**Product**
A single-zone horizontal tube furnace for the laboratory bench.

**Who needs it, and why**
Materials laboratories fire ceramics and heat-treat small discs in alumina tubes that they already own. They need one furnace that runs overnight unattended from an ordinary single-phase supply.

**Performance**
- Works at up to 1350 °C
- Within ±10 °C over the middle 300 mm
- Heats at 4 °C/min or faster
- Takes at least two 50.8 mm wafers or discs at a time, and a charge of 1.5 kg

**Must fit**
- Alumina work tube, 86 mm outside, 75 mm bore, 1350 mm long
- At least 50 mm of tube free at each end for the laboratory's own seals
- 230 V single phase, from a wall isolator fused at 63 A
- 48 × 48 mm panel instruments to IEC 61554, which customers stock as spares

**Size and mass**
- No more than 800 mm high and 520 mm deep
- No more than 100 kg with the work tube

**Safety**
- No single control fault may let it overheat
- A test finger 12 mm thick and 80 mm long reaches nothing live, with the work tube in or out
- Outside surfaces stay below 80 °C
- IEC 61010-1 and 61010-2-010

**Service**
- Heaters and temperature sensors are changed on the bench with hand tools, without lifting the hot part off

**Environment**
Indoors, dry, 5 to 30 °C, in still air.

**Volume and making**
- 60 a year
- We are a small furnace maker with sheet-metal, welding, machining and assembly shops. Local firms do casting, moulding, forming and finishing. Trade suppliers provide technical ceramics, insulation, heaters and electrical parts.

# The design

**What the tube and the supply leave me**

The tube is 1350 mm long and needs 50 mm free at each end, so the furnace has 1250 mm. For an even 300 mm I heat about twice that, 610 mm. With 120 mm of insulation and 152 mm of terminal space at each end, the body is 1154 mm long, or 1181 mm over its nuts.

A control box beside the body would have 69 mm, and the power gear alone is 385 mm wide. The controls therefore go in a base underneath, and the furnace axis lies 485 mm above the bench.

I rate the furnace at 1500 °C, which leaves 150 °C over the brief.

**Heaters that run from plain 230 V**

A heater runs some 50 °C hotter than its chamber. Iron-chromium-aluminium wire would then sit at its limit of about 1400 °C during a 1350 °C run. Molybdenum disilicide is hot enough, but its low resistance needs a transformer. One for 6 kW weighs 40 kg or more, which breaks the 100 kg limit.

Silicon carbide rods need no transformer. Six rods of 3.5 Ω form two strings of three, so each string draws 230 / 10.5 = 22 A. Full output is 230² / 5.25 = 10.1 kW, and a 60% limit in the controller brings it to 6 kW.

Each rod has a hot zone 16 mm across and 600 mm long, or 302 cm². It holds 3.3 of the rod's 3.5 Ω, so at 1 kW a rod it carries 3.1 W/cm². Four rods would carry 4.7 W/cm² and age faster.

The rods are 1100 mm long and lie loose in ceramic sleeves. They can shift 4 mm each way, and the chamber is 5 mm longer than the hot zone at each end. The hot zone therefore never enters the insulation.

**Insulation under the mass limit**

The chamber is 200 mm across. A 40 mm wall of alumina fibre and three wraps of blanket fill the space to 419.5 mm. With an assumed conductivity of 0.25 W/m·K, the wall loses 2π × 0.25 × 0.61 × 1300 / ln(419.5/200) = 1.7 kW. I estimate 2.5 kW in all, with the ends.

Insulating brick in the same 0.067 m³ would weigh about 60 kg, against about 12 kg of fibre. It would take the furnace to some 130 kg.

**Carrying a loose ceramic tube**

The tube must slide out, expand and tolerate some bow. A close bore along the whole insulation would jam on a bowed tube. Soft fibre would wear under it.

The tube rests instead on two 10 mm lands, 770 mm apart, inside cordierite guides. The lands are 89 mm across, which gives 1.5 mm of play all round. Elsewhere the 94 mm bore clears the underside by 2.5 mm.

In place, it bends most with a 2 kg charge and the tray at its left mouth, 313 mm beyond a land: 10 N·m over 26,300 mm³, or about 0.4 MPa. The alumina tray has three pockets of 51.8 mm for 50.8 mm wafers.

**A body that grows on a base that does not**

The stainless shell spans 894 mm between its bolts. At a mean rise of 145 °C it grows 894 × 17×10⁻⁶ × 145 = 2.2 mm. Bolting both ends fast would push that growth into the base.

The left end is clamped. At the right, the bolts clamp only brass bushes, which stand in slots with 4.5 mm of travel each way. The bush flanges stay 0.7 mm clear of the rim, so the shell slides on its saddles.

**Fingers, live rods and hot steel**

The rod ends are live, so each end has a perforated cover held by two dome nuts. With the tube out, a finger could enter the cover's 100 mm hole. The ceramic guide therefore runs from the end insulation into a recess in the cover's ceramic liner. It overlaps by 6 mm and leaves gaps of only 6 and 7 mm. The chamber begins 272 mm inside the cover, far beyond an 80 mm finger.

A perforated guard stands 15 mm off the shell, and air rises through the gap. An aluminium shield keeps the shell's heat off the electrics. The air paths have no fan. How warm the instruments, relays and wiring get in the base is not shown yet. It has to be measured over a long run at 1500 °C, and the vents or the relays' heat sink enlarged if any part exceeds its rating.

**Running all night**

The controller drives a solid-state relay in each string. A relay can fail closed, so a contactor stands ahead of both. Its coil runs through the controller's alarm contact and through a separate limiter with its own thermocouple and manual reset.

Both thermocouples enter from below, between the two lowest rods. Their tips end 16.5 mm under the seated tube. Each unscrews by hand and leaves through the opening in the back.

**Making 60 a year**

Sixty furnaces do not justify press tools for large sheet parts. The base, cradles and chassis are laser-cut. All but the flat pieces are then folded, at an inside radius close to the sheet's thickness. Guard and cover bands are punched with cluster tools and rolled. The end plates and cover caps are spun, so their corners are rounded, and the holes in them are cut afterwards.

Boards are routed, and the liner is a formed fibre tube sawn to length. The tube guides and the covers' liners are slip-cast. Small insulators are dry-pressed, so their features lie along the pressing direction. Fired parts keep their scatter, and cement gaps or loose fits absorb it.

Rods, work tube, thermocouple inserts, blankets, instruments, relays, contactor, fuses, rail and gland are bought.

**Order of building**

The base is welded and coated, then takes its controls, the power chassis and the wiring while its top is open. The shield closes it.

The body is packed separately, standing on its right end plate: end boards, wrapped liner, then the left boards and plate. The thermocouples go in through pierced blanket, and the body is lowered onto its saddles. Sleeves, guides and terminals follow, then the guard, rods, braids and covers. The back is closed before the tube goes in.

**Check against the brief**

- **1350 °C, ±10 °C over 300 mm, 4 °C/min:** to be tested. At 1500 °C, I estimate that losses and a 5 °C/min rise take 4.2 of the 6 kW.
- **Wafers and charge:** met, with three wafers and 2 kg. The charge must lie within 20 mm of the tray's middle line, or the tray rolls in the bore.
- **Tube and free ends:** met. At the shorter end 75 mm stands beyond the cover face, and 61 mm beyond the nuts.
- **Supply:** met. With rods a fifth under their resistance, the draw is 55 A, or 253 / 4.2 = 60 A with the mains 10% high, against the fuse's 63 A.
- **Instruments:** met, with 45.4 mm cut-outs, where the standard allows 45 to 45.6 mm.
- **Height and depth:** met, at 715 mm and 469 mm, measured over screw heads and gland.
- **Mass:** met on an estimate of 83 kg; to be weighed.
- **Control fault:** the separate cut-out covers it; to be tested.
- **Finger:** met by the gaps and depths above; to be confirmed with the standard finger.
- **Surfaces below 80 °C:** missed at the covers, which I estimate at 90 °C. They need a hot-surface warning. Missed too at the shell's ends: a finger fits the 15 mm gap under the guard, and reaches steel that I estimate at 110 °C or more with the chamber at 1500 °C. Before release, each cover must gain a perforated outer skin that keeps hands off it, shuts that gap to a finger and still leaves 50 mm of tube free; the skin's own temperature has to be tested, and so has that of the rod terminals, whose cooling air it slows. How the skin is fixed without drawing the cover's heat, yet leaves the dome nuts within reach, has still to be worked out. The guard, at an estimated 70 °C, and the tube's bare ends are to be tested.
- **IEC 61010:** to be tested.
- **Indoors, 5 to 30 °C, still air:** not shown; the long run above must be made with the room at 30 °C.
- **Service:** met. Rods draw out lengthwise with both covers off, and sensors leave by the back.

Three more weak spots remain. The covers have no interlock, so the wall isolator must be off before they are opened. Before release, removing either cover must also be made to open a switch in the contactor's coil circuit, as a backstop for a forgotten isolator. Where that switch stays cool enough, and what on the cover presses it, have still to be worked out together with the skin. The isolator still comes first, since a welded contactor can leave rods live. With the power limit set to full, the rods carry 1680 × (3.3 / 3.5) / 302 = 5.2 W/cm² and age sooner. That setting must be locked against the user, and raised only as ageing rods need it. The left cradle alone resists a lengthwise push, so the furnace must be lifted and shifted by its base. The feet leave only 10 mm beneath, too little for fingers, so a folded handle, 300 mm long and 40 mm deep, is welded to each end of the base. Each has room for two hands, and four people then carry 21 kg each. The model still lacks the covers' outer skins and the cover switches.

design.py (build123d, millimetres) builds the pieces and their assembly, and ends with product, the parts list, where each made piece names the folder of its shop programs. Its other words: bodies: what moves as one, the first standing still; joins: how the copies of a body hold; joints: a tree, each at 0 in the pose drawn; after: joints that move first; holds_by: the pair that keeps a setting, or hand, or load; lifts_off: kept on by its weight, or free to be pulled out; order: each copy with the way it comes from, and how far; show: about six seconds of the product at work; comes_out: pulls right out; tube: a soft hose that may be pinched shut; in_place: wound, tied or threaded where it sits; carries: the load of its use; yearly: how many are made in a year; spec: the ratings, loads, sizes and flows of such a product; tools: tool points with their payload; harnesses: wires and cables with their ends, holds and runs, cut to length. Part 1 of 4:

FILE: design.py
"""Single-zone horizontal tube furnace: 1500 C, 75 bore, 610 heated length, six silicon carbide rods, 230 V."""
from math import acos, asin, cos, degrees, radians, sin, tan

from build123d import *


# ---------------------------------------------------------------- sizes: base
LENGTH = 940  # of base, shell and guard alike
BASE_T = 1.52  # also the inside radius of its bends
INNER_LENGTH = LENGTH - 2 * BASE_T
TOE_Y, BACK_Y = -175, 205
NOSE_Y, NOSE_Z = -199, 85
FASCIA_LEAN, FASCIA_H = 14, 151
BROW_Y = NOSE_Y + FASCIA_H * sin(radians(FASCIA_LEAN))
BROW_Z = NOSE_Z + FASCIA_H * cos(radians(FASCIA_LEAN))
RIDGE_Z = BROW_Z - BROW_Y  # where the two shoulders of 45 degrees would meet
THROAT_Y = 101  # the shoulders stop short of the shell, so that warm air leaves under the guard
END_GAP = 1  # between the shell and the coated ends of the base
LIP, RETURN = 9, 45  # stiffening lips of the shoulders; flanges under the floor

FOOT_D, FOOT_SOLE, FOOT_H = 15, 13, 10
FOOT_SEAT, FOOT_RECESS = 4, 8.6  # under and round the screw's head
FOOT_X, FOOT_INSET = 460, 30
FEET = [(x, y) for x in (-FOOT_X, FOOT_X) for y in (TOE_Y + FOOT_INSET, BACK_Y - FOOT_INSET)]
FOOT_PLATE, FOOT_PLATE_T, FOOT_PLATE_R = (30, 48), 4.76, 5

FLOOR_Z = FOOT_H + 2 * BASE_T
FLOOR_INSET = 4  # clear of the folds
VENT_L, VENT_W, VENT_PITCH = 40, 4, 10
INLET_SLOTS, SINK_INLET_Y, CONTROLLER_INLET_Y = 13, 3, -100  # in the floor
OUTLET_SLOTS, OUTLET_FIELDS = 24, (360, 60)  # in the back panel
EARTH_STUDS = [(405, 80), (-335, 60), (135, 100), (-300, 145)]  # supply earth; bonds of shell, chassis and back panel

HATCH_X, HATCH_Z, HATCH_W, HATCH_H, HATCH_R = 10, 100, 730, 130, 5  # service opening in the back
PANEL_LAP, PANEL_T, PANEL_R, PANEL_EARTH = 18, 1.21, 3, (320, -20)
HATCH_SCREW_PITCH, HATCH_SCREW_EDGE = 240, 10
HATCH_SCREWS = [((k - 1.5) * HATCH_SCREW_PITCH, side * (HATCH_H / 2 + HATCH_SCREW_EDGE)) for k in range(4) for side in (-1, 1)]
LIMITER_X, LIMITER_Z = -418, 120  # the over-temperature limiter is set and reset from behind, with the panel on
GLAND_X, GLAND_Z, CABLE_D = 428, 60, 25  # rubber flex H07RN-F 3G16 is 21.8 to 27.6 across
GLAND_D, GLAND_HOLE, GLAND_THREAD = 40, 40.5, 10  # M40 x 1.5, EN 62444
GLAND_BODY, GLAND_H, GLAND_DOME, GLAND_FLATS, GLAND_HEX, GLAND_CAP_Z = 45, 34, 6, 46, 8, 16

CRADLE_T, CRADLE_W, CRADLE_ANGLE = 2.66, 176, 18  # a push that tips the furnace stresses a saddle to 75 MPa
SADDLE_W, SADDLE_L = 30, 36
LEDGE_W, LEDGE_L = 36, 68
HANDLE_L, HANDLE_LEG, HANDLE_DEPTH, HANDLE_LIP = 300, 60, 40, 15  # four times the furnace's weight on the two stresses the end walls to some 120 MPa
HANDLE_R, HANDLE_Z = 5, 125
SHIELD_Z, SHIELD_L, SHIELD_W, SHIELD_T, SHIELD_RIM = 215, 848, 170, 1.21, 12
SHIELD_SCREW_X, SHIELD_SCREW_Y = 412, 64
SHIELD_SCREWS = [(i * SHIELD_SCREW_X, j * SHIELD_SCREW_Y) for i in (-1, 1) for j in (-1, 1)]
SHIELD_WINDOWS = [(-330, (80, 50, 10)), (-75, (160, 90, 20))]  # under the shell's earth; a hand's room round the thermocouples
SHIELD_BARS = {"control": [(-90, -62)], "limit": [(-200, 45), (-380, 50)]}  # where their cables are tied, before the body goes on
TIE_BAR, TIE_SLOT = 6, (8, 3)  # a tie of ETFE, good to 150 C, goes round a bar between two slots

# ---------------------------------------------------------------- sizes: controls, along the fascia and up from its nose
OVERLAY_L, OVERLAY_H, OVERLAY_R = 926, 140, 2
OVERLAY_T, OVERLAY_MARGIN = 0.25, 0.5  # its openings are larger than the steel's

CONTROLLER_AT, BEZEL, BEZEL_H, BEZEL_R = (-172, 78), 48, 12, 2
CONTROLLER_FACE, FACE_UP = (41, 40, 2), 1.5
DISPLAY, DISPLAY_UP = (34, 22, 1), 6
KEY_W, MODE_KEY_W, KEY_H, KEY_T = 7, 4, 3.5, 1.2
KEY_PITCH, KEY_UP, MODE_KEY_PITCH, MODE_KEY_UP = 10, -16, 22, -9.5
CONTROLLER_CUT = 45.4  # once coated, within the 45 to 45.6 of IEC 61554 for 48 x 48
CONTROLLER_BODY, CONTROLLER_DEPTH = 44.6, 90
CONTROLLER_TERMINALS, CONTROLLER_ROWS, CONTROLLER_POCKET = (32, 7), 6, (8, 6, 4)  # two columns of screw terminals
CONTROLLER_CLIP, CONTROLLER_CLIP_L = (50, 56), 12

SWITCH_AT, SWITCH_BEZEL, SWITCH_BEZEL_H = (-294, 56), (25, 31, 1.5), 2.5
ROCKER, ROCKER_PROUD, ROCKER_DISH, ROCKER_TILT = (17, 22), 5, 1, 10
ROCKER_SKIRT, ROCKER_WELL, ROCKER_PIN, ROCKER_PIN_L = 3, (17.6, 24, 12), 2, 21
SWITCH_CUT, SWITCH_BODY, SWITCH_DEPTH = (22.3, 28.3), (21.8, 27.8), 20
WING_W, WING_L, WING_BARB = 10, 9, 0.7  # the wings snap behind the panel
SWITCH_TABS = [(u, v) for u in (-5.5, 5.5) for v in (-7, 7)]
TAB = (6.3, 0.8, 9)  # flat tab of IEC 61210
PIVOT_PLAY = 0.1

LAMPS_AT = [(-294, 100), (-244, 100)]  # heat, supply
LENS_D, LENS_H, LENS_R = 12, 6, 3.5
LAMP_D, LAMP_HOLE, LAMP_THREAD, LAMP_TAIL, LAMP_DEPTH = 10, 10.5, 14, 8.4, 30

# ---------------------------------------------------------------- sizes: power chassis
CHASSIS_X0, CHASSIS_X1, CHASSIS_Y, CHASSIS_H = 5, 390, 60, 180  # it leaves the way from the hatch to the thermocouples open
CHASSIS_T, CHASSIS_FOOT, CHASSIS_SIDE, CHASSIS_WINDOW = 1.52, 35, 35, (112, 70, 3)
CHASSIS_SCREWS = [(x, 38) for x in (20, 195, 280, 365)]
CHASSIS_EARTH = (208, 36)
GEAR_Z = 108  # middle line of rail and relays

RAIL_W, RAIL_HAT, RAIL_H, RAIL_T = 35, 27, 7.5, 1  # IEC 60715 top-hat rail
RAIL_X, RAIL_L, RAIL_SCREWS = 289, 190, (-75, 75)
UNIT_FOOT, UNIT_CATCH, UNIT_NOSE = 5, 75, 45  # the units' feet, the angle of their catches, their fronts to DIN 43880
ENTRY_Z, ENTRY_DEPTH, WELL_D, WELL_DEPTH, WELL_EDGE = 20, 10, 5, 4, 8  # wire entries and the wells of their screws
CONTACTOR_X, CONTACTOR_W, CONTACTOR_H, CONTACTOR_SHOULDER, CONTACTOR_FRONT = 233, 54, 85, 44, 60
CONTACTOR_ENTRIES = [*[(x, ENTRY_Z, 7) for x in (-19.5, -6.5, 6.5, 19.5)], (13, 34, 3.5)]  # four poles and the coil
FUSE_W, FUSE_H, FUSE_SHOULDER, FUSE_FRONT, FUSE_ENTRY = 18, 80, 42, 62, (0, ENTRY_Z, 7)
CARRIER_PIVOT, CARRIER_PIN, CARRIER_PLAY, CARRIER_OPEN = (-17, 42), 3, 0.3, 40  # a fuse's carrier tips out about its heel
CARRIER_W, CARRIER_L, CARRIER_HEEL, CARRIER_GRIP = 13.4, 36.5, 4, (3, 6)
FUSE_LINK_D, FUSE_LINK_L, FUSE_LINK_AT = 10.3, 38, (-2, 8)  # fuse link of IEC 60269
TERMINAL_W, TERMINAL_H, TERMINAL_FRONT = 20, 56, 42
TERMINAL_INLET, TERMINAL_OUTLETS = (0, 22, 8), [(-6, 12, 6.5), (0, 22, 6.5), (6, 32, 6.5)]
STOP_W, STOP_H, STOP_FRONT = 8, 46, 28
FUSE_X = [CONTACTOR_X + CONTACTOR_W / 2 + FUSE_W * (k + 0.5) for k in range(4)]  # the two strings, the controls' live and neutral
TERMINAL_X = [FUSE_X[3] + FUSE_W / 2 + TERMINAL_W * (k + 0.5) for k in range(2)]  # live, neutral
STOP_X = [CONTACTOR_X - (CONTACTOR_W + STOP_W) / 2, TERMINAL_X[1] + (TERMINAL_W + STOP_W) / 2]

SINK_X, SINK_W, SINK_H, SINK_BASE = 102, 140, 130, 8  # sheds the relays' 30 W
FIN_H, FIN_ROOT, FIN_TIP, FINS = 32, 3, 1.6, 14
SINK_SCREWS = [(u, v) for u in (-60, 60) for v in (-55, 55)]
RELAYS, RELAY_HOLES, RELAY_FLANGE, PAD_T = (-30, 30), 47.6, 3, 0.2
RELAY_W, RELAY_L, RELAY_H, RELAY_NOTCH = 45, 58, 23, (11, 12)
RELAY_TERMINALS, RELAY_POCKET = (28, 45), (12, 13, 6)  # load terminals above, control below
RELAY_POST, RELAY_SEAT, RELAY_TAP = 8, 20.5, 7
RELAY_SCREWS = [(u, v * RELAY_HOLES / 2) for u in RELAYS for v in (-1, 1)]
SHROUD_T, SHROUD_ROOF, SHROUD_LEG, SHROUD_FOOT, SHROUD_CATCH, SHROUD_BARB = 1.2, 29, 24, 12, 3, 0.5  # a relay's clear cover

BOARD_X, BOARD_Y, BOARD_W, BOARD_H, BOARD_T = -240, 40, 120, 80, 1.6  # on the floor, behind the controls
BOARD_EDGE, BOARD_HOLE, STANDOFF_D, STANDOFF_L = 5, 3.2, 4.2, 10
BOARD_SCREWS = [(u * (BOARD_W / 2 - BOARD_EDGE), v * (BOARD_H / 2 - BOARD_EDGE)) for u in (-1, 1) for v in (-1, 1)]
BOARD_Z = FLOOR_Z - BASE_T + STANDOFF_L
TIE_PAD, TIE_BRIDGE, TIE_EYE, TIE_H = (19, 19, 1.5), (9, 7), (5, 7, 2), 5

# ---------------------------------------------------------------- sizes: furnace body
# Angles run round the axis from the back over the top, as seen at the right-hand end; the left end is the same, turned about z.
AXIS_Z = 485
TOP, BOTTOM = 90, 270
SADDLE_ANGLES = (BOTTOM - CRADLE_ANGLE, BOTTOM + CRADLE_ANGLE)
SHELL_R = 211
SHELL_T = 0.91
BORE_R = SHELL_R - SHELL_T
PLATE_X, PLATE_T, PLATE_HOLE, PLATE_PLAY = 425, 1.21, 200, 0.4  # dished end plates
PLATE_R = BORE_R - PLATE_PLAY
DISH_R = PLATE_R - PLATE_T
SPIN_R = 3  # inside corner of the spun pieces
RIM_FLARE, FLARE_ANGLE = 3, 30  # beyond the shell, an end plate's rim opens to lead the cover's band in
# The left end is bolted fast. The hot shell grows 2.2 to the right, sliding on its saddles under its weight alone: 70 N a saddle.
BOLT_X, BOLT_HOLE = 447, 8.5
BOLT_SLOT = (21, 13)  # in both rims and in the shell's right end: 4.5 each way round a slide bush
SLIDE_D, SLIDE_L = 12, 3.5  # the bolt clamps this shank to the saddle; the flange stays 0.7 over the rim
RIM_WASHER, RIM_WASHER_T = 22, 2  # ISO 7094 for M6; a slide bush's flange is the same
BUSH_X, BUSH_HOLE, BUSH_D, BUSH_BORE, BUSH_L, BUSH_FLANGE = 448, 16.5, 16, 11, 10, (20, 3)
RETAINER_D, RETAINER_T = 28, 0.4
EDGE = 0.5  # chamfer of the turned and pressed pieces

# Insulation
HEATED, CHAMBER_D, LINER_D = 610, 200, 280
DISC_T, BACKING_T, DISC_D, SPIGOT = 40, 38, 419.5, 10
PACKING_T = PLATE_X - HEATED / 2 - DISC_T - 2 * BACKING_T  # blanket of 6, squeezed a third: it takes up the boards' scatter and shrinkage
SPIGOT_GAP = 1  # the liner's bore stays as formed; cement fills the gap and stops the radiation
SPIGOT_D = CHAMBER_D - 2 * SPIGOT_GAP
LINER_L = HEATED + 2 * SPIGOT
BLANKET_T = (DISC_D - LINER_D) / 6  # each of three wraps, as squeezed by the shell
PIN_D, PIN_L, PIN_HOLE, PIN_R, PINS = 6, 100, 6.2, 175, 3  # they keep the discs' rod holes in line
DOWEL_R, DOWEL_ANGLES = 120, (30, 150)  # two at each end centre the liner on its disc and fix its angle, with the ports downward
DOWEL_L, DOWEL_HOLE, DOWEL_DEPTH = 32, 8.3, 17

# Rods and their terminals
ROD_D, ROD_BORE, ROD_CIRCLE_R, RODS = 16, 8, 70, 6
ROD_L, CLIP_INSET = 1100, 15  # the ends stand so far out of the insulation that braids and clips run at an estimated 220 to 310 C
HOT_ZONE, ROD_PLAY = 600, 4  # a rod can shift so far each way between the caps' liners: its hot zone stays in the chamber
COLD_END_L = (ROD_L - HOT_ZONE) / 2
ROD_HOLE, SLEEVE_D, SLEEVE_BORE, SLEEVE_L, SLEEVE_FLANGE = 22.5, 22, 17, 30, (30, 4)  # a rod bears only in its two sleeves
ROD_DROP = (SLEEVE_BORE - ROD_D) / 2
ROD_STEP = 360 / RODS
FEED_ANGLES, LINK_ANGLES = (60, 240), (150, 330)  # two strings of three rods in series
BRAID_W, BRAID_T, LINK_REACH, LINK_BEND = 20, 3, 105, 10
TWIST_START, TWIST_L, BRAID_SLOT = 18, 32, 7.6
CRANK_START, CRANK_END, CRANK_BEND = 58, 72, 6  # a feed braid's step back to its post
LOOP_R = (ROD_D + BRAID_T) / 2  # the braid is doubled, and one of its two plies goes round the rod
CLIP_T, CLIP_W, CLIP_GRIP, CLIP_MOUTH = 0.76, 25, 0.1, 80
CLIP_BOW_Y, CLIP_BOW_R, CLIP_NECK_R = 17, 6, 2.5  # its two bows stand off the rod, and run 50 to 100 C cooler
CLIP_EAR, CLIP_EAR_TURN = 4, 60
# Each jaw presses with 90 N, over 2.2 of radial travel, so that a braid which settles by 0.3 keeps 88%; 720 MPa in the bows, 380 on the rod.
CLIP_FREE = 16  # degrees that each bow is bent further than it sits
POST_R, POST_D, POST_H, POST_SEAT, POST_POCKET = 160, 24, 45, 30, 10.5
POST_FOOT, POST_FLANGE, POST_STUDS, POST_STUD_HOLE = (60, 28), 8, 42, 5
POST_STUD_SINK = (7, 1.5)  # under the foot, over a stud's flange and weld
MICA_T = 0.5  # soft washers between the steatite and the steel ones
CLEAT_R, CLEAT_ANGLES = 155, (20, 320)
CLEAT_W, CLEAT_TAIL, CLEAT_EYE, CLEAT_D, CLEAT_BORE = 10, 6, (12, 4.7), 9, 6
CLEAT_T, CLEAT_HOLE = 1.6, 6.4  # its two leaves lie round the stud's flange
CLEAT_WASHER = (12, 4.3, 1.6)  # DIN 7349 for M4: outside, bore, height

# Thermocouples: each unscrews by hand, drops 175, and tilts out through the hatch
PROBE_X = (-45, -105)  # the controller's and the limiter's
BOSS_D, BOSS_H, BOSS_NECK, BOSS_NECK_L, BOSS_HOLE = 25, 12, 20, 0.8, 20.2
FERRULE_D, FERRULE_TIP, FERRULE_RELIEF = 16, 1, (13.7, 3)  # M16 x 1.5
FERRULE_COLLAR, FERRULE_WAIST = (22, 5), (12, 33)  # the waist keeps the terminals near 150 C; compensating cable is true to 200
FERRULE_L = BOSS_H + FERRULE_COLLAR[1] + FERRULE_WAIST[1]
SHEATH_D, SHEATH_BORE, SHEATH_SEAT, SHEATH_GRIP, SHEATH_HOLE, SHEATH_TIP_R = 10, 6, 10.3, 15, 12, 61
# A sheath passes only through soft fibre, which is pierced in line through its boss. The liner's port clears it by 6 all round: a boss
# that leans 1 degree takes 1.9 of that, the sheath's run-out 0.5, and pins and dowels 1.3 across or the packings and heat 2.7 along.
PORT_D, WAD_L = 22, 39.5
HEAD_D, HEAD_SCREWS = 42, 33  # terminal block of form B, EN 50446
HEAD_FLANGE, HEAD_T, HEAD_POSTS, HEAD_POST, HEAD_POCKET = 4, 8, 14, (6, 10, 8), 3
WIRE_Z, CORE_D = 2, 0.6  # a terminal pinches the couple's wire from the side, and the cable's core under a screw that looks down
HEAD_TOP = FERRULE_L + HEAD_FLANGE + HEAD_T
INSERT_D, INSERT_L, INSERT_BORE = 5.5, 205, 1.2  # twin-bore insulator
WIRE_D, WIRE_PITCH, JUNCTION = 0.5, 2.4, 3
EARTH_PAD_X, EARTH_PAD = -350, (30, 20, 2)  # under the end discs, where the shell runs at 110 to 150 C

# ---------------------------------------------------------------- sizes: guard and covers
SPACER_L = 15
SPACER_STUD, SPACER_TAP, GUARD_T, CAP_T, BAND_T = 8, 10, 1.21, 1.21, 1.21
GUARD_R = SHELL_R + SPACER_L  # inside
GUARD_HOLE, GUARD_PITCH = 4, 8
GUARD_COLUMNS = 117
GUARD_ROWS, GUARD_MARGIN = 73, 4  # each side of the row on the top line; the sheet ends 7 from the shoulders, too near for a finger
GUARD_STEP = degrees(GUARD_PITCH / (GUARD_R + GUARD_T / 2))
GUARD_SCREW_X, GUARD_SCREW_ROWS = 440, 23
GUARD_SLOT = (4.5, 6)  # under each screw's head: the shell grows more than the guard
SPACER_ANGLES = [TOP + k * GUARD_SCREW_ROWS * GUARD_STEP for k in range(-3, 4)]

CAP_X, CAP_R, CAP_RIM, CAP_HOLE = 577, 209, 28, 100
# Only the band locates a cover. It enters the rim 11 before home and the pillars' studs follow at 9; the recess laps the guide for the last 6.
CAP_PILLAR_HOLE = 8  # the studs have more play than the band
CAP_LINER_D, CAP_LINER_FLANGE, CAP_LINER_EDGE = 164, (204, 6), 1
CAP_RECESS = (118, 12)  # it clears the tube guide by 7 all round (5.9 as fired at worst) and by 6 at its end
CAP_STUD_R, CAP_STUD_HOLE, CAP_STUDS = 91, 6.6, 3
CAP_STUD_SINK = (9, 1.5)  # in the liner's seat, over a stud's flange and weld
BAND_X, BAND_W, BAND_MARGIN = 462, 100, 9  # it laps into the end plate's rim and into the cap
BAND_R = CAP_R - CAP_T  # outside
BAND_HOLE, BAND_PITCH, BAND_HOLES = 3, 5, 260
BAND_RINGS = 18
BAND_SEAM = 0.2  # one strip, butt-welded on a pillar's line: the left cover's seam looks to the front, the right one's to the back
BAND_RING = BAND_PITCH * sin(radians(60))
BAND_STEP = degrees(BAND_PITCH / (BAND_R - BAND_T / 2))
PILLAR_R = 193
PILLAR_AF, PILLAR_STUD, PILLAR_TIP, PILLAR_RELIEF, PILLAR_TAP, PILLAR_DRILL = 11.112, 10, 0.6, (4.6, 1.6), 14, 18  # 7/16 inch bar
# A fitted cover leans on the end plate's rim; with it off, a pillar on its pad bears 100 N downward at its tip, and 30 N sideways.
PILLAR_PAD, PILLAR_PAD_T, PILLAR_PAD_EDGE = (80, 70, 15), 3.42, 11

# ---------------------------------------------------------------- sizes: work tube and its furniture
TUBE_D, TUBE_BORE, TUBE_LEFT = 86, 75, -698  # alumina C799, IEC 60672
TUBE_L = 1350
# The tube rests on two short lands. A tube 1% large in a land 1% small keeps 1.25; heat takes 0.55 of that, a bow of 0.3% and a leaning guide 0.15.
TUBE_PLAY = 1.5  # all round in the lands
GUIDE_X, GUIDE_D, GUIDE_L = HEATED / 2 + DISC_T, 104, 215  # from the chamber disc to 6 inside the cap liner's recess
GUIDE_SEAT = 104.2  # as routed; the soft seats are eased to the fired guides, which are cemented in together on one mandrel
GUIDE_LAND_AT, GUIDE_LAND, GUIDE_RAMP = 40, 10, 15  # the land lies in the middle of the seat, with a ramp on each side
GUIDE_BORE, GUIDE_LEAD = 94, 1.5  # it clears the tube's underside by 2.5, where a bowed tube needs 1.5
DISC_BORE, DISC_LEAD = GUIDE_BORE, 4  # the chamber discs clear the tube as far, and lead its nose into the far guide
TUBE_Z = AXIS_Z - TUBE_PLAY
PLUG_D, PLUG_L, PLUG_X, PLUG_BORE, PLUG_EDGE = 73, 100, 325, 8.2, 3
STEM_D, STEM_BORE, STEM_L, STEM_EYE, STEM_EYE_Z = 8, 5, 280, 3, 270
PLUG_DROP = TUBE_PLAY + (TUBE_BORE - PLUG_D) / 2
TRAY_L, TRAY_W, TRAY_H, TRAY_RELIEF, HOOK_HOLE, HOOK_HOLES = 200, 58, 16, 5, 6, 182
POCKET_D, POCKET_DEPTH, POCKET_PITCH, POCKETS = 51.8, 1, 56, 3  # wafer pocket 50.8
TRAY_Z = TUBE_Z - TUBE_BORE / 2
CHARGE_KG = 2  # laid within 20 of the tray's middle line: further out, it rolls the tray in the bore

# ---------------------------------------------------------------- sizes: fasteners, by thread
M3, M4, M6 = 3, 4, 6
PITCH = {M3: 0.5, M4: 0.7, M6: 1, LAMP_D: 0.75, FERRULE_D: 1.5, GLAND_D: 1.5}
CLEAR = {M3: 3.4, M4: 4.5, M6: 6.6}
FLATS = {M4: 7, M6: 10, LAMP_D: 16, GLAND_D: 50}
NUT_H = {M4: 3.2, M6: 5.2, LAMP_D: 5, GLAND_D: 7}
HEX_HEAD, CROWN = {M6: 4}, 0.95  # height of a bolt's head; the round top face of a hexagon, over its flats
DOME_D, DOME_H, DOME_R, DOME_HEX, DOME_TAP = 9.5, 12, 4.5, 4.8, 7.2  # DIN 1587 M6
WASHER, WASHER_T = {M4: (9, 4.3), M6: (12, 6.4)}, {M4: 0.8, M6: 1.6}
PAN = {M3: (5.6, 2.4), M4: (8, 3.1)}  # head, height
BUTTON = {M6: (10.5, 3.3, 4)}  # head, height, key
CLINCH = {M4: (5.4, 7.9, 2), M6: (8.7, 11, 4)}  # hole, body, height
CLINCH_SHANK = 0.9
WELD_FOOT, WELD_FOOT_T = {M4: 5.5, M6: 7.5}, 0.8  # flange of a weld stud ISO 13918 PT
CAP_STUD, PLATE_STUD, CLEAT_STUD, PAD_STUD, EARTH_STUD = (M4, 12), (M4, 16), (M4, 8), (M6, 12), (M6, 12)  # thread, length
FOOT_LOCK = (15, 8.4)  # the toothed washer that lies round an M6 stud's flange: outside, bore
LOCK = {M4: (8, 4.3, 0.8), M6: (11, 6.4, 1)}  # toothed washers as tightened: outside, bore, height
CONICAL = (14, 6.4, 1.5)  # conical spring washer DIN 6796 for M6, as tightened
LUG = {M4: (8, 4.3), M6: (11, 6.4)}  # ring terminals DIN 46234: outside, bore
LUG_T, LUG_REACH, LUG_BARREL = 1, 16, 6
BARREL = {6: 5.6, 16: 8.2}  # across, by the wire's mm2

# The stacks of a cover pillar and of a terminal post, along the axis
POST_X = PLATE_X + PLATE_T
PILLAR_X = POST_X + PILLAR_PAD_T + LOCK[M6][2]
PILLAR_L = CAP_X - CAP_T - LOCK[M6][2] - PILLAR_X
POST_TOP = POST_X + POST_H
EYE_X = POST_TOP + MICA_T + 2 * WASHER_T[M6] + NUT_H[M6] + BRAID_T / 2
LUG_X = EYE_X + BRAID_T / 2
BRAID_X = ROD_L / 2 - CLIP_INSET
CAP_LINER_T = CAP_X - CAP_T - ROD_L / 2 - ROD_PLAY

ON = (Align.CENTER, Align.CENTER, Align.MIN)
UNDER = (Align.CENTER, Align.CENTER, Align.MAX)

# ---------------------------------------------------------------- places
FASCIA = Plane((0, NOSE_Y, NOSE_Z), (1, 0, 0), (0, -cos(radians(FASCIA_LEAN)), sin(radians(FASCIA_LEAN))))
RIGHT = Plane((0, 0, AXIS_Z), (0, 1, 0), (1, 0, 0)).location  # z runs along the furnace's axis, y is up
LEFT = Rot(0, 0, 180) * RIGHT
ENDS = (LEFT, RIGHT)
FLIP = Rot(0, 180, 0)


def radial(angle, r, along):
    """On a cylinder about z, looking outward, with x along the cylinder."""
    return Rot(0, 0, angle) * Plane((r, 0, along), (0, 0, 1), (1, 0, 0)).location


def axial(angle, r, along, aside=0):
    """On a circle about z, looking along the axis, with x outward."""
    return Rot(0, 0, angle) * Pos(r, aside, along)


def rearward(x, y, z):
    """On an upright face that looks to the back, with y up."""
    return Plane((x, y, z), (-1, 0, 0), (0, 1, 0)).location


def on_fascia(at, proud=0):
    return FASCIA.location * Pos(*at, OVERLAY_T + proud)


# ---------------------------------------------------------------- shared features
def folded(outside, t, plane=Plane.YZ, side=Side.LEFT):
    """Section of a sheet from the corners of its outer face, bent at an inside radius of one thickness."""
    with BuildSketch(plane) as section:
        with BuildLine():
            Polyline(*outside)
            offset(amount=t, side=side, kind=Kind.INTERSECTION)
        make_face()
        for corner in outside[1:-1]:
            outer, inner = section.vertices().sort_by_distance(corner)[:2]
            fillet(inner, t)
            fillet(section.vertices().sort_by_distance(outer)[0], 2 * t)
    return section.sketch


def sleeve(outside, bore, length):
    with BuildPart() as part:
        with BuildSketch():
            Circle(outside / 2)
            Circle(bore / 2, mode=Mode.SUBTRACT)
        extrude(amount=length)
    return part.part


def dish(r, depth, t, hole, flare=0):
    """A spun disc on z = 0 with its rim rising; a flare opens beyond that depth."""
    outside = [(hole / 2, 0), (r, 0), (r, depth)]
    if flare:
        outside.append((r + flare * tan(radians(FLARE_ANGLE)), depth + flare))
    with BuildPart() as part:
        with BuildSketch(Plane.XZ):
            with BuildLine():
                FilletPolyline(*outside, radius=SPIN_R + t)
                offset(amount=t, side=Side.LEFT)
            make_face()
        revolve(axis=Axis.Z)
    return part.part


def rolled_section(r, t, z0, z1, angle):
    """Section of a sheet that is rolled about z at the inside radius r."""
    with BuildSketch(Plane.XZ.rotated((0, 0, angle))) as section:
        with Locations((r, z0)):
            Rectangle(t, z1 - z0, align=Align.MIN)
    return section.sketch


def opened(strip, across):
    """A strip's first edge face, its skin and its last edge face."""
    faces = strip.faces().sort_by(across)
    return faces[0], Shell(faces[1:-1]), faces[-1]


def perforated(rows):
    """One sheet from a pattern of (place, opened strip) that lie edge to edge."""
    (first_place, first), (last_place, last) = rows[0], rows[-1]
    skins = [face for place, strip in rows for face in (place * strip[1]).faces()]
    return Solid(Shell([first_place * first[0], *skins, last_place * last[2]]))


def control_cutouts(plane, margin=0):
    with BuildSketch(plane) as cutouts:
        with Locations(CONTROLLER_AT):
            Rectangle(CONTROLLER_CUT + margin, CONTROLLER_CUT + margin)
        with Locations(SWITCH_AT):
            Rectangle(SWITCH_CUT[0] + margin, SWITCH_CUT[1] + 3 * margin)
        with Locations(*LAMPS_AT):
            Circle((LAMP_HOLE + margin) / 2)
    return cutouts.sketch


def slotted_head(d):
    """The head of a bought unit's terminal screw, on z = 0."""
    with BuildPart() as part:
        with BuildSketch():
            Circle(d / 2)
            Rectangle(d, d / 5, mode=Mode.SUBTRACT)
        extrude(amount=d / 3)
    return part.part


def rim_holes():
    """(angle, distance from the middle, diameter) of the round holes through the shell and an end plate's rim."""
    return [*[(angle, GUARD_SCREW_X, CLEAR[M4]) for angle in SPACER_ANGLES], (BOTTOM, BUSH_X, BUSH_HOLE)]


def shell_holes():
    """(angle, x, diameter) of all the shell's round holes."""
    return [*[(angle, side * along, d) for angle, along, d in rim_holes() for side in (-1, 1)],
            *[(angle, -BOLT_X, BOLT_HOLE) for angle in SADDLE_ANGLES], *[(BOTTOM, x, BOSS_HOLE) for x in PROBE_X]]


def bolt_slots(along):
    with BuildSketch(*[radial(angle, SHELL_R, along) for angle in SADDLE_ANGLES]) as slots:
        SlotOverall(*BOLT_SLOT)
    return slots.sketch


# ---------------------------------------------------------------- base
FRONT_LINE = [(TOE_Y, FOOT_H), (NOSE_Y, NOSE_Z), (BROW_Y, BROW_Z), (-THROAT_Y, RIDGE_Z - THROAT_Y)]
REAR_LINE = [(BACK_Y, FOOT_H), (BACK_Y, RIDGE_Z - BACK_Y), (THROAT_Y, RIDGE_Z - THROAT_Y)]
FRONT_FOLDS = [(TOE_Y + RETURN, FOOT_H), *FRONT_LINE, (LIP - THROAT_Y, RIDGE_Z - THROAT_Y - LIP)]
REAR_FOLDS = [(BACK_Y - RETURN, FOOT_H), *REAR_LINE, (THROAT_Y - LIP, RIDGE_Z - THROAT_Y - LIP)]


def make_base_front():
    with BuildPart() as part:
        extrude(folded(FRONT_FOLDS, BASE_T, side=Side.RIGHT), INNER_LENGTH / 2, both=True)
        extrude(control_cutouts(FASCIA), -BASE_T, mode=Mode.SUBTRACT)
        with Locations(*[(x, y, FOOT_H) for x, y in FEET if y < 0]):
            Hole(CLEAR[M6] / 2, 2 * BASE_T)
    return part.part


def make_base_rear():
    with BuildPart() as part:
        extrude(folded(REAR_FOLDS, BASE_T), INNER_LENGTH / 2, both=True)
        with BuildSketch(Plane.XZ.offset(-BACK_Y)):
            with Locations((HATCH_X, HATCH_Z)):
                RectangleRounded(HATCH_W, HATCH_H, HATCH_R)
                with Locations(*HATCH_SCREWS):
                    Circle(CLINCH[M4][0] / 2)
            with Locations((GLAND_X, GLAND_Z)):
                Circle(GLAND_HOLE / 2)
            with Locations((LIMITER_X, LIMITER_Z)):
                Rectangle(CONTROLLER_CUT, CONTROLLER_CUT)
        extrude(amount=BASE_T, mode=Mode.SUBTRACT)
        with Locations(*[(x, y, FOOT_H) for x, y in FEET if y > 0]):
            Hole(CLEAR[M6] / 2, 2 * BASE_T)
    return part.part


def make_base_end():
    with BuildPart() as part:
        with BuildSketch() as outline:
            Polygon(*REAR_LINE, *FRONT_LINE[::-1], align=None)
            fillet(outline.vertices(), 2 * BASE_T)
            with Locations((0, AXIS_Z)):
                Circle(SHELL_R + END_GAP, mode=Mode.SUBTRACT)
        extrude(amount=BASE_T)
    return part.part


def make_floor():
    with BuildPart() as part:
        with BuildSketch():
            with Locations((0, (TOE_Y + BACK_Y) / 2)):
                Rectangle(INNER_LENGTH, BACK_Y - TOE_Y - 2 * FLOOR_INSET)
            with Locations(*FEET):
                Circle(CLEAR[M6] / 2, mode=Mode.SUBTRACT)
            with Locations(*CHASSIS_SCREWS):
                Circle(CLINCH[M4][0] / 2, mode=Mode.SUBTRACT)
            with Locations((BOARD_X, BOARD_Y)), Locations(*BOARD_SCREWS):
                Circle(STANDOFF_D / 2, mode=Mode.SUBTRACT)
            # Air comes in under the heat sink and under the controller
            with Locations((SINK_X, SINK_INLET_Y), (CONTROLLER_AT[0], CONTROLLER_INLET_Y)):
                with GridLocations(VENT_PITCH, 0, INLET_SLOTS, 1):
                    SlotOverall(VENT_L, VENT_W, rotation=90, mode=Mode.SUBTRACT)
        extrude(amount=BASE_T)
    return part.part


def make_foot_plate():
    """About a foot's screw: it lies on the floor against the base's end, and leads a quarter of the weight from that wall to the foot."""
    with BuildPart() as part:
        with BuildSketch() as outline:
            with Locations((INNER_LENGTH / 2 - FOOT_X, 0)):
                Rectangle(*FOOT_PLATE, align=(Align.MAX, Align.CENTER))
            fillet(outline.vertices().group_by(Axis.X)[0], FOOT_PLATE_R)
        extrude(amount=FOOT_PLATE_T)
        Hole(M4 / 2)
    return part.part


def make_cradle():
    """About the furnace's axis: a web with two saddles for the shell and two ledges for the heat shield."""
    ledge = SHIELD_Z - CRADLE_T - AXIS_Z
    root = 4 * CRADLE_T  # the web ends this far from each fold
    with BuildPart() as part:
        with BuildSketch():
            with Locations((0, ledge + root)):
                Rectangle(CRADLE_W, -SHELL_R - ledge, align=(Align.CENTER, Align.MIN))
            Circle(SHELL_R + root, mode=Mode.SUBTRACT)
        extrude(amount=CRADLE_T)
        for side in (-1, 1):
            saddle = [(-SHELL_R - 2 * root, 0), (-SHELL_R, 0), (-SHELL_R, SADDLE_L)]
            extrude(folded(saddle, CRADLE_T, Plane.YZ.rotated((0, 0, side * CRADLE_ANGLE))), SADDLE_W / 2, both=True)
            shelf = [(ledge, LEDGE_L), (ledge, 0), (ledge + 2 * root, 0)]
            extrude(folded(shelf, CRADLE_T, Plane.YZ.offset(side * SHIELD_SCREW_Y)), LEDGE_W / 2, both=True)
            with Locations(radial(BOTTOM + side * CRADLE_ANGLE, SHELL_R, INNER_LENGTH / 2 - BOLT_X)):
                Hole(CLINCH[M6][0] / 2, 2 * CRADLE_T)
            with Locations(rearward(side * SHIELD_SCREW_Y, ledge, INNER_LENGTH / 2 - SHIELD_SCREW_X)):
                Hole(CLINCH[M4][0] / 2, 2 * CRADLE_T)
    return part.part


def make_handle():
    """On the base's end wall, with y up: fingers lift under its ledge, and the lip turns the sheet's edge away from them."""
    with BuildPart() as part:
        extrude(folded([(HANDLE_LIP, HANDLE_DEPTH), (0, HANDLE_DEPTH), (0, 0), (HANDLE_LEG, 0)], CRADLE_T), HANDLE_L / 2, both=True)
        corners = part.edges().filter_by(Axis.Z).group_by(Axis.Y)
        fillet(corners[-1] + corners[-2], HANDLE_R)
    return part.part


def make_heat_shield():
    edge = SHIELD_W / 2
    with BuildPart() as part:
        extrude(folded([(-edge, SHIELD_RIM), (-edge, 0), (edge, 0), (edge, SHIELD_RIM)], SHIELD_T), SHIELD_L / 2, both=True)
        with BuildSketch():
            with Locations(*SHIELD_SCREWS):
                Circle(CLEAR[M4] / 2)
            for x, window in SHIELD_WINDOWS:
                with Locations((x, 0)):
                    RectangleRounded(*window)
            for bars in SHIELD_BARS.values():
                with Locations(*bars), GridLocations(0, TIE_BAR + TIE_SLOT[1], 1, 2):
                    SlotOverall(*TIE_SLOT)
        extrude(amount=SHIELD_T, mode=Mode.SUBTRACT)
    return part.part


def make_back_panel():
    with BuildPart() as part:
        with BuildSketch():
            RectangleRounded(HATCH_W + 2 * PANEL_LAP, HATCH_H + 2 * PANEL_LAP, PANEL_R)
            with Locations(*HATCH_SCREWS):
                Circle(CLEAR[M4] / 2, mode=Mode.SUBTRACT)
            with Locations(PANEL_EARTH):
                Circle(M4 / 2, mode=Mode.SUBTRACT)
            with GridLocations(*OUTLET_FIELDS, 2, 2), GridLocations(VENT_PITCH, 0, OUTLET_SLOTS, 1):
                SlotOverall(VENT_L, VENT_W, rotation=90, mode=Mode.SUBTRACT)
        extrude(amount=PANEL_T)
    return part.part


def make_fascia():
    with BuildPart() as part:
        with BuildSketch():
            with Locations((0, FASCIA_H / 2)):
                RectangleRounded(OVERLAY_L, OVERLAY_H, OVERLAY_R)
        extrude(amount=OVERLAY_T)
        extrude(control_cutouts(Plane.XY, OVERLAY_MARGIN), OVERLAY_T, mode=Mode.SUBTRACT)
    return part.part


def make_foot():
    with BuildPart() as part:
        Cone(FOOT_SOLE / 2, FOOT_D / 2, FOOT_H, align=ON)
        with Locations(FLIP):
            CounterBoreHole(CLEAR[M4] / 2, FOOT_RECESS / 2, FOOT_H - FOOT_SEAT)
    return part.part


# ---------------------------------------------------------------- controls
def make_controller():
    with BuildPart() as part:
        with BuildSketch():
            RectangleRounded(BEZEL, BEZEL, BEZEL_R)
        extrude(amount=BEZEL_H)
        chamfer(part.edges().group_by(Axis.Z)[-1], BEZEL_R / 2)
        Box(CONTROLLER_BODY, CONTROLLER_BODY, CONTROLLER_DEPTH, align=UNDER)
        with Locations((0, FACE_UP, BEZEL_H)):
            Box(*CONTROLLER_FACE, align=UNDER, mode=Mode.SUBTRACT)
        with Locations((0, 0, -CONTROLLER_DEPTH)), GridLocations(*CONTROLLER_TERMINALS, 2, CONTROLLER_ROWS):
            Box(*CONTROLLER_POCKET, align=ON, mode=Mode.SUBTRACT)
    return part.part


def make_controller_face():
    with BuildPart() as part:
        Box(*CONTROLLER_FACE, align=UNDER)
        with Locations((0, DISPLAY_UP - FACE_UP)):
            Box(*DISPLAY, align=UNDER, mode=Mode.SUBTRACT)
    return part.part


def make_controller_display():
    with BuildPart() as part:
        Box(*DISPLAY, align=UNDER)
    return part.part


def make_controller_key(width):
    with BuildPart() as part:
        with BuildSketch():
            SlotOverall(width, KEY_H)
        extrude(amount=KEY_T)
        fillet(part.edges().group_by(Axis.Z)[-1], KEY_T / 2)
    return part.part


def make_controller_clip():
    with BuildPart() as part:
        with BuildSketch():
            RectangleRounded(*CONTROLLER_CLIP, BEZEL_R)
            Rectangle(CONTROLLER_BODY, CONTROLLER_BODY, mode=Mode.SUBTRACT)
        extrude(amount=-CONTROLLER_CLIP_L)
    return part.part


def make_switch_body():
    wide, high = SWITCH_BODY
    panel, barb = BASE_T + OVERLAY_T, high / 2 + WING_BARB
    with BuildPart() as part:
        with BuildSketch():
            RectangleRounded(*SWITCH_BEZEL)
        extrude(amount=SWITCH_BEZEL_H)
        chamfer(part.edges().group_by(Axis.Z)[-1], SWITCH_BEZEL_H / 3)
        Box(wide, high, SWITCH_DEPTH, align=UNDER)
        with BuildSketch(Plane.YZ):
            Polygon((-barb, -panel), (-high / 2, -WING_L), (high / 2, -WING_L), (barb, -panel), align=None)
        extrude(amount=WING_W / 2, both=True)
        Box(*ROCKER_WELL, mode=Mode.SUBTRACT)
        with Locations((0, 0, -SWITCH_DEPTH)), Locations(*SWITCH_TABS):
            Box(*TAB, align=UNDER)
        with Locations(Plane.YZ):
            Hole((ROCKER_PIN + PIVOT_PLAY) / 2)
    return part.part


def make_switch_rocker():
    half = ROCKER[1] / 2
    with BuildPart() as part:
        with BuildSketch(Plane.YZ):
            with BuildLine():
                skirt = Polyline((-half, ROCKER_PROUD), (-half, -ROCKER_SKIRT), (half, -ROCKER_SKIRT), (half, ROCKER_PROUD))
                SagittaArc(skirt @ 1, skirt @ 0, ROCKER_DISH)
            make_face()
        extrude(amount=ROCKER[0] / 2, both=True)
        with Locations(Plane.YZ):
            Cylinder(ROCKER_PIN / 2, ROCKER_PIN_L)
    return part.part


def make_lamp():
    with BuildPart() as part:
        Cylinder(LENS_D / 2, LENS_H, align=ON)
        fillet(part.edges().sort_by(Axis.Z)[-1], LENS_R)
        Cylinder(LAMP_D / 2, LAMP_THREAD, align=UNDER)
        Cylinder(LAMP_TAIL / 2, LAMP_DEPTH, align=UNDER)
    return part.part


# ---------------------------------------------------------------- power chassis
def make_chassis():
    """An upright plate on a screwed foot; its two side flanges stand on the floor and take the screwdriver's push."""
    relief, toe = 3 * CHASSIS_T, CHASSIS_Y - CHASSIS_SIDE
    plan = [(CHASSIS_X1, toe), (CHASSIS_X1, CHASSIS_Y), (CHASSIS_X0, CHASSIS_Y), (CHASSIS_X0, toe)]
    foot = [(CHASSIS_Y - CHASSIS_FOOT, FLOOR_Z), (CHASSIS_Y, FLOOR_Z), (CHASSIS_Y, FLOOR_Z + 2 * relief)]
    with BuildPart() as part:
        extrude(folded(plan, CHASSIS_T, Plane.XY.offset(FLOOR_Z)), CHASSIS_H, dir=(0, 0, 1))
        with Locations((0, CHASSIS_Y, FLOOR_Z)):
            Box(LENGTH, 2 * relief, 2 * relief, mode=Mode.SUBTRACT)
        extrude(folded(foot, CHASSIS_T, Plane.YZ.offset(CHASSIS_X0 + relief)), CHASSIS_X1 - CHASSIS_X0 - 2 * relief, dir=(1, 0, 0))
        with BuildSketch(Plane.XZ.offset(-CHASSIS_Y)):
            with Locations((SINK_X, GEAR_Z)):
                RectangleRounded(*CHASSIS_WINDOW)  # the relays sit on the heat sink itself
                with Locations(*SINK_SCREWS):
                    Circle(CLEAR[M4] / 2)
            with Locations(*[(RAIL_X + u, GEAR_Z) for u in RAIL_SCREWS]):
                Circle(CLINCH[M4][0] / 2)
        extrude(amount=CHASSIS_T, mode=Mode.SUBTRACT)
        with Locations(*[(x, y, FLOOR_Z) for x, y in CHASSIS_SCREWS]):
            Hole(CLEAR[M4] / 2, 2 * CHASSIS_T)
    return part.part


def make_heat_sink():
    with BuildPart() as part:
        with BuildSketch(Plane.XZ):
            Rectangle(SINK_W, SINK_BASE, align=(Align.CENTER, Align.MAX))
            with Locations((0, -SINK_BASE)), GridLocations(SINK_W / FINS, 0, FINS, 1):
                Polygon((FIN_ROOT / 2, 0), (-FIN_ROOT / 2, 0), (-FIN_TIP / 2, -FIN_H), (FIN_TIP / 2, -FIN_H), align=None)
        extrude(amount=SINK_H / 2, both=True)
        with Locations(*SINK_SCREWS, *RELAY_SCREWS):
            Hole(M4 / 2, SINK_BASE)
    return part.part


def relay_plate(t):
    with BuildPart() as part:
        Box(RELAY_W, RELAY_L, t, align=ON)
        with GridLocations(0, RELAY_HOLES, 1, 2):
            Hole(CLEAR[M4] / 2)
    return part.part


def make_thermal_pad():
    return relay_plate(PAD_T)


def make_relay_base():
    return relay_plate(RELAY_FLANGE)


def make_relay():
    with BuildPart() as part:
        with BuildSketch(Plane.XY.offset(RELAY_FLANGE)):
            Rectangle(RELAY_W, RELAY_L)
            with GridLocations(0, RELAY_HOLES, 1, 2):
                Rectangle(*RELAY_NOTCH, mode=Mode.SUBTRACT)
        extrude(amount=RELAY_H - RELAY_FLANGE)
        with GridLocations(*RELAY_TERMINALS, 2, 2):
            with Locations((0, 0, RELAY_H)):
                Box(*RELAY_POCKET, align=UNDER, mode=Mode.SUBTRACT)
            with Locations((0, 0, RELAY_SEAT)):
                Cylinder(RELAY_POST / 2, RELAY_TAP, align=UNDER)
                Hole(M4 / 2, RELAY_TAP)
        with Locations((0, 0, SHROUD_FOOT)), GridLocations(RELAY_W, 0, 2, 1):
            Box(2 * SHROUD_BARB, SHROUD_LEG, SHROUD_CATCH, align=ON, mode=Mode.SUBTRACT)
    return part.part


def make_terminal_cover():
    """A clear roof over a relay's four terminals; its two legs snap into the relay's sides."""
    side, barb = RELAY_W / 2, SHROUD_FOOT + SHROUD_CATCH
    with BuildPart() as part:
        with BuildSketch(Plane.XY.offset(SHROUD_ROOF)):
            RectangleRounded(RELAY_W + 2 * SHROUD_T, RELAY_L, 2 * SHROUD_T)
        extrude(amount=SHROUD_T)
        with BuildSketch(Plane.XZ):
            Polygon((side + SHROUD_BARB, SHROUD_FOOT), (side + SHROUD_T, SHROUD_FOOT), (side + SHROUD_T, SHROUD_ROOF),
                    (side, SHROUD_ROOF), (side, barb), (side - SHROUD_BARB, barb), align=None)
            mirror(about=Plane.YZ)
        extrude(amount=SHROUD_LEG / 2, both=True)
    return part.part


def make_filter_board():
    with BuildPart() as part:
        with BuildSketch():
            Rectangle(BOARD_W, BOARD_H)
            with Locations(*BOARD_SCREWS):
                Circle(BOARD_HOLE / 2, mode=Mode.SUBTRACT)
        extrude(amount=BOARD_T)
    return part.part


def make_rail():
    with BuildPart() as part:
        Box(RAIL_L, RAIL_HAT, RAIL_H, align=ON)
        with Locations((0, 0, RAIL_H)):
            Box(RAIL_L, RAIL_W, RAIL_T, align=UNDER)
            Box(RAIL_L, RAIL_HAT - 2 * RAIL_T, RAIL_H - RAIL_T, align=UNDER, mode=Mode.SUBTRACT)
        with Locations(*[(u, 0) for u in RAIL_SCREWS]):
            Hole(CLEAR[M4] / 2)
    return part.part

def rail_unit(width, height, shoulder, front=0, upper=(), lower=()):
    """A unit that snaps on the rail, whose face is z = 0. upper, lower: (x, z, diameter) of its wire entries."""
    screw = slotted_head(WELL_D - EDGE)
    with BuildPart() as part:
        with BuildSketch(Plane.YZ):
            with Locations((0, -UNIT_FOOT)):
                Rectangle(height, shoulder + UNIT_FOOT, align=(Align.CENTER, Align.MIN))
            if front:
                Rectangle(UNIT_NOSE, front, align=(Align.CENTER, Align.MIN))
            Rectangle(RAIL_W, RAIL_T, align=(Align.CENTER, Align.MAX), mode=Mode.SUBTRACT)
            with Locations((0, -RAIL_T)):
                Trapezoid(RAIL_W + RAIL_T, UNIT_FOOT - RAIL_T, UNIT_CATCH, align=(Align.CENTER, Align.MAX), mode=Mode.SUBTRACT)
        extrude(amount=width / 2, both=True)
        chamfer(part.edges().group_by(Axis.Z)[-1], EDGE)
        for side, entries in ((1, upper), (-1, lower)):
            for x, z, d in entries:
                with Locations(rearward(x, side * height / 2, z)):
                    Hole(d / 2, ENTRY_DEPTH)
                with Locations((x, side * (height / 2 - WELL_EDGE), shoulder)):
                    Hole(WELL_D / 2, WELL_DEPTH)
                    add(Pos(0, 0, -WELL_DEPTH) * screw)
    return part.part


def make_contactor():
    return rail_unit(CONTACTOR_W, CONTACTOR_H, CONTACTOR_SHOULDER, CONTACTOR_FRONT, CONTACTOR_ENTRIES, CONTACTOR_ENTRIES)


def make_fuse_holder():
    housing = rail_unit(FUSE_W, FUSE_H, FUSE_SHOULDER, FUSE_FRONT, [FUSE_ENTRY], [FUSE_ENTRY])
    with BuildPart() as part:
        add(housing)
        with Locations((0, *CARRIER_PIVOT)):
            with Locations((0, CARRIER_L + 2 * CARRIER_PLAY, -CARRIER_HEEL)):
                Box(CARRIER_W + 2 * CARRIER_PLAY, UNIT_NOSE, FUSE_FRONT, align=(Align.CENTER, Align.MAX, Align.MIN), mode=Mode.SUBTRACT)
            with Locations(Plane.YZ):
                Hole((CARRIER_PIN + PIVOT_PLAY) / 2)
    return part.part


def make_fuse_carrier():
    """About its pivot. Tipped out by the grip, it parts the fuse link from both contacts and offers it to the fingers."""
    front = FUSE_FRONT - CARRIER_PIVOT[1]
    with BuildPart() as part:
        with BuildSketch(Plane.YZ) as side:
            with Locations((CARRIER_L, front)):
                Rectangle(CARRIER_L + CARRIER_HEEL, front + CARRIER_HEEL, align=Align.MAX)
                Rectangle(*CARRIER_GRIP, align=(Align.MAX, Align.MIN))
            fillet(side.vertices().sort_by_distance((0, 0))[0], CARRIER_HEEL)
        extrude(amount=CARRIER_W / 2, both=True)
        with Locations(Plane.YZ):
            Cylinder(CARRIER_PIN / 2, FUSE_W - 2 * CARRIER_PLAY)
        with Locations(rearward(0, *FUSE_LINK_AT)):
            Cylinder((FUSE_LINK_D + PIVOT_PLAY) / 2, FUSE_H, align=ON, mode=Mode.SUBTRACT)
    return part.part


def make_fuse_link():
    with BuildPart() as part:
        Cylinder(FUSE_LINK_D / 2, FUSE_LINK_L, align=ON)
        fillet(part.edges().filter_by(GeomType.CIRCLE), EDGE)
    return part.part


def make_supply_terminal():
    return rail_unit(TERMINAL_W, TERMINAL_H, TERMINAL_FRONT, upper=TERMINAL_OUTLETS, lower=[TERMINAL_INLET])


def make_rail_stop():
    return rail_unit(STOP_W, STOP_H, STOP_FRONT)


def make_gland():
    with BuildPart() as part:
        Cylinder(GLAND_BODY / 2, GLAND_H, align=ON)
        fillet(part.edges().sort_by(Axis.Z)[-1], GLAND_DOME)
        with BuildSketch(Plane.XY, Plane.XY.offset(GLAND_CAP_Z)):
            RegularPolygon(GLAND_FLATS / 2, 6, major_radius=False)
        extrude(amount=GLAND_HEX)
        Cylinder(GLAND_D / 2, GLAND_THREAD, align=UNDER)
        Hole(CABLE_D / 2)
    return part.part


def make_tie_mount():
    with BuildPart() as part:
        Box(*TIE_PAD, align=ON)
        Box(*TIE_BRIDGE, TIE_H, align=ON)
        with Locations((0, 0, TIE_PAD[2])):
            Box(*TIE_EYE, align=ON, mode=Mode.SUBTRACT)
    return part.part


# ---------------------------------------------------------------- furnace body
def make_shell():
    with BuildPart() as part:
        with Locations((0, 0, -LENGTH / 2)):
            add(sleeve(2 * SHELL_R, 2 * BORE_R, LENGTH))
        for angle, along, d in shell_holes():
            with Locations(radial(angle, SHELL_R, along)):
                Hole(d / 2, 2 * SHELL_T)
        extrude(bolt_slots(BOLT_X), -2 * SHELL_T, mode=Mode.SUBTRACT)
    return part.part


def plate_studs(along):
    """The M4 studs of an end plate: two for each terminal insulator, then one for each lead cleat."""
    return [*[axial(angle, POST_R, along, side * POST_STUDS / 2) for angle in FEED_ANGLES for side in (-1, 1)],
            *[axial(angle, CLEAT_R, along) for angle in CLEAT_ANGLES]]


def make_end_plate():
    with BuildPart() as part:
        add(dish(PLATE_R, LENGTH / 2 - PLATE_X, PLATE_T, PLATE_HOLE, RIM_FLARE))
        for angle, along, d in rim_holes():
            with Locations(radial(angle, BORE_R, along - PLATE_X)):
                Hole(d / 2, 2 * PLATE_T)
        extrude(bolt_slots(BOLT_X - PLATE_X), -3 * PLATE_T, mode=Mode.SUBTRACT)
    return part.part


def make_slide_bush():
    """It stands on a saddle, through the slots of shell and rim, so that the tightened bolt leaves them free to slide."""
    with BuildPart() as part:
        Cylinder(SLIDE_D / 2, SLIDE_L, align=ON)
        with Locations((0, 0, SLIDE_L)):
            Cylinder(RIM_WASHER / 2, RIM_WASHER_T, align=ON)
        chamfer(part.edges().filter_by(GeomType.CIRCLE).group_by(SortBy.RADIUS)[-1], EDGE)
        Hole(CLEAR[M6] / 2)
    return part.part


def make_pillar_pad():
    """About its stud, with x toward the end plate's rim."""
    with BuildPart() as part:
        with BuildSketch():
            with Locations((PILLAR_PAD_EDGE, 0)):
                RectangleRounded(*PILLAR_PAD, align=(Align.MAX, Align.CENTER))
        extrude(amount=PILLAR_PAD_T)
    return part.part


def disc_face(bore):
    with BuildSketch() as face:
        Circle(DISC_D / 2)
        Circle(bore / 2, mode=Mode.SUBTRACT)
        with PolarLocations(ROD_CIRCLE_R, RODS):
            Circle(ROD_HOLE / 2, mode=Mode.SUBTRACT)
        with Locations(*pins(0)):
            Circle(PIN_HOLE / 2, mode=Mode.SUBTRACT)
    return face.sketch


def make_backing_disc():
    with BuildPart() as part:
        extrude(disc_face(GUIDE_SEAT), BACKING_T)
    return part.part


def make_packing_blanket():
    """Trimmed with a knife to the backing disc that it lies on."""
    with BuildPart() as part:
        extrude(disc_face(GUIDE_SEAT), PACKING_T)
    return part.part


def make_chamber_disc():
    """Its spigot, on z = 0, closes the chamber and carries the liner."""
    with BuildPart() as part:
        extrude(disc_face(DISC_BORE), DISC_T)
        with BuildSketch():
            Circle(SHELL_R)
            Circle(SPIGOT_D / 2, mode=Mode.SUBTRACT)
        extrude(amount=SPIGOT, mode=Mode.SUBTRACT)
        Cone(DISC_BORE / 2 + DISC_LEAD, DISC_BORE / 2, DISC_LEAD, align=ON, mode=Mode.SUBTRACT)
        with Locations(*dowels(SPIGOT)):
            Hole(DOWEL_HOLE / 2, DOWEL_DEPTH)
    return part.part


def lagging(outside, bore, port):
    with BuildPart() as part:
        add(sleeve(outside, bore, LINER_L))
        with Locations(*[radial(BOTTOM, 0, LINER_L / 2 + x) for x in PROBE_X]):
            Cylinder(port / 2, SHELL_R, align=ON, mode=Mode.SUBTRACT)
    return part.part


def make_liner():
    tube = lagging(LINER_D, CHAMBER_D, PORT_D)
    with BuildPart() as part:
        add(tube)
        with Locations(*dowels(0), *dowels(LINER_L)):
            Hole(DOWEL_HOLE / 2, DOWEL_DEPTH)
    return part.part


def make_liner_dowel():
    """A length of the same alumina tube as the plugs' stems."""
    return sleeve(STEM_D, STEM_BORE, DOWEL_L)
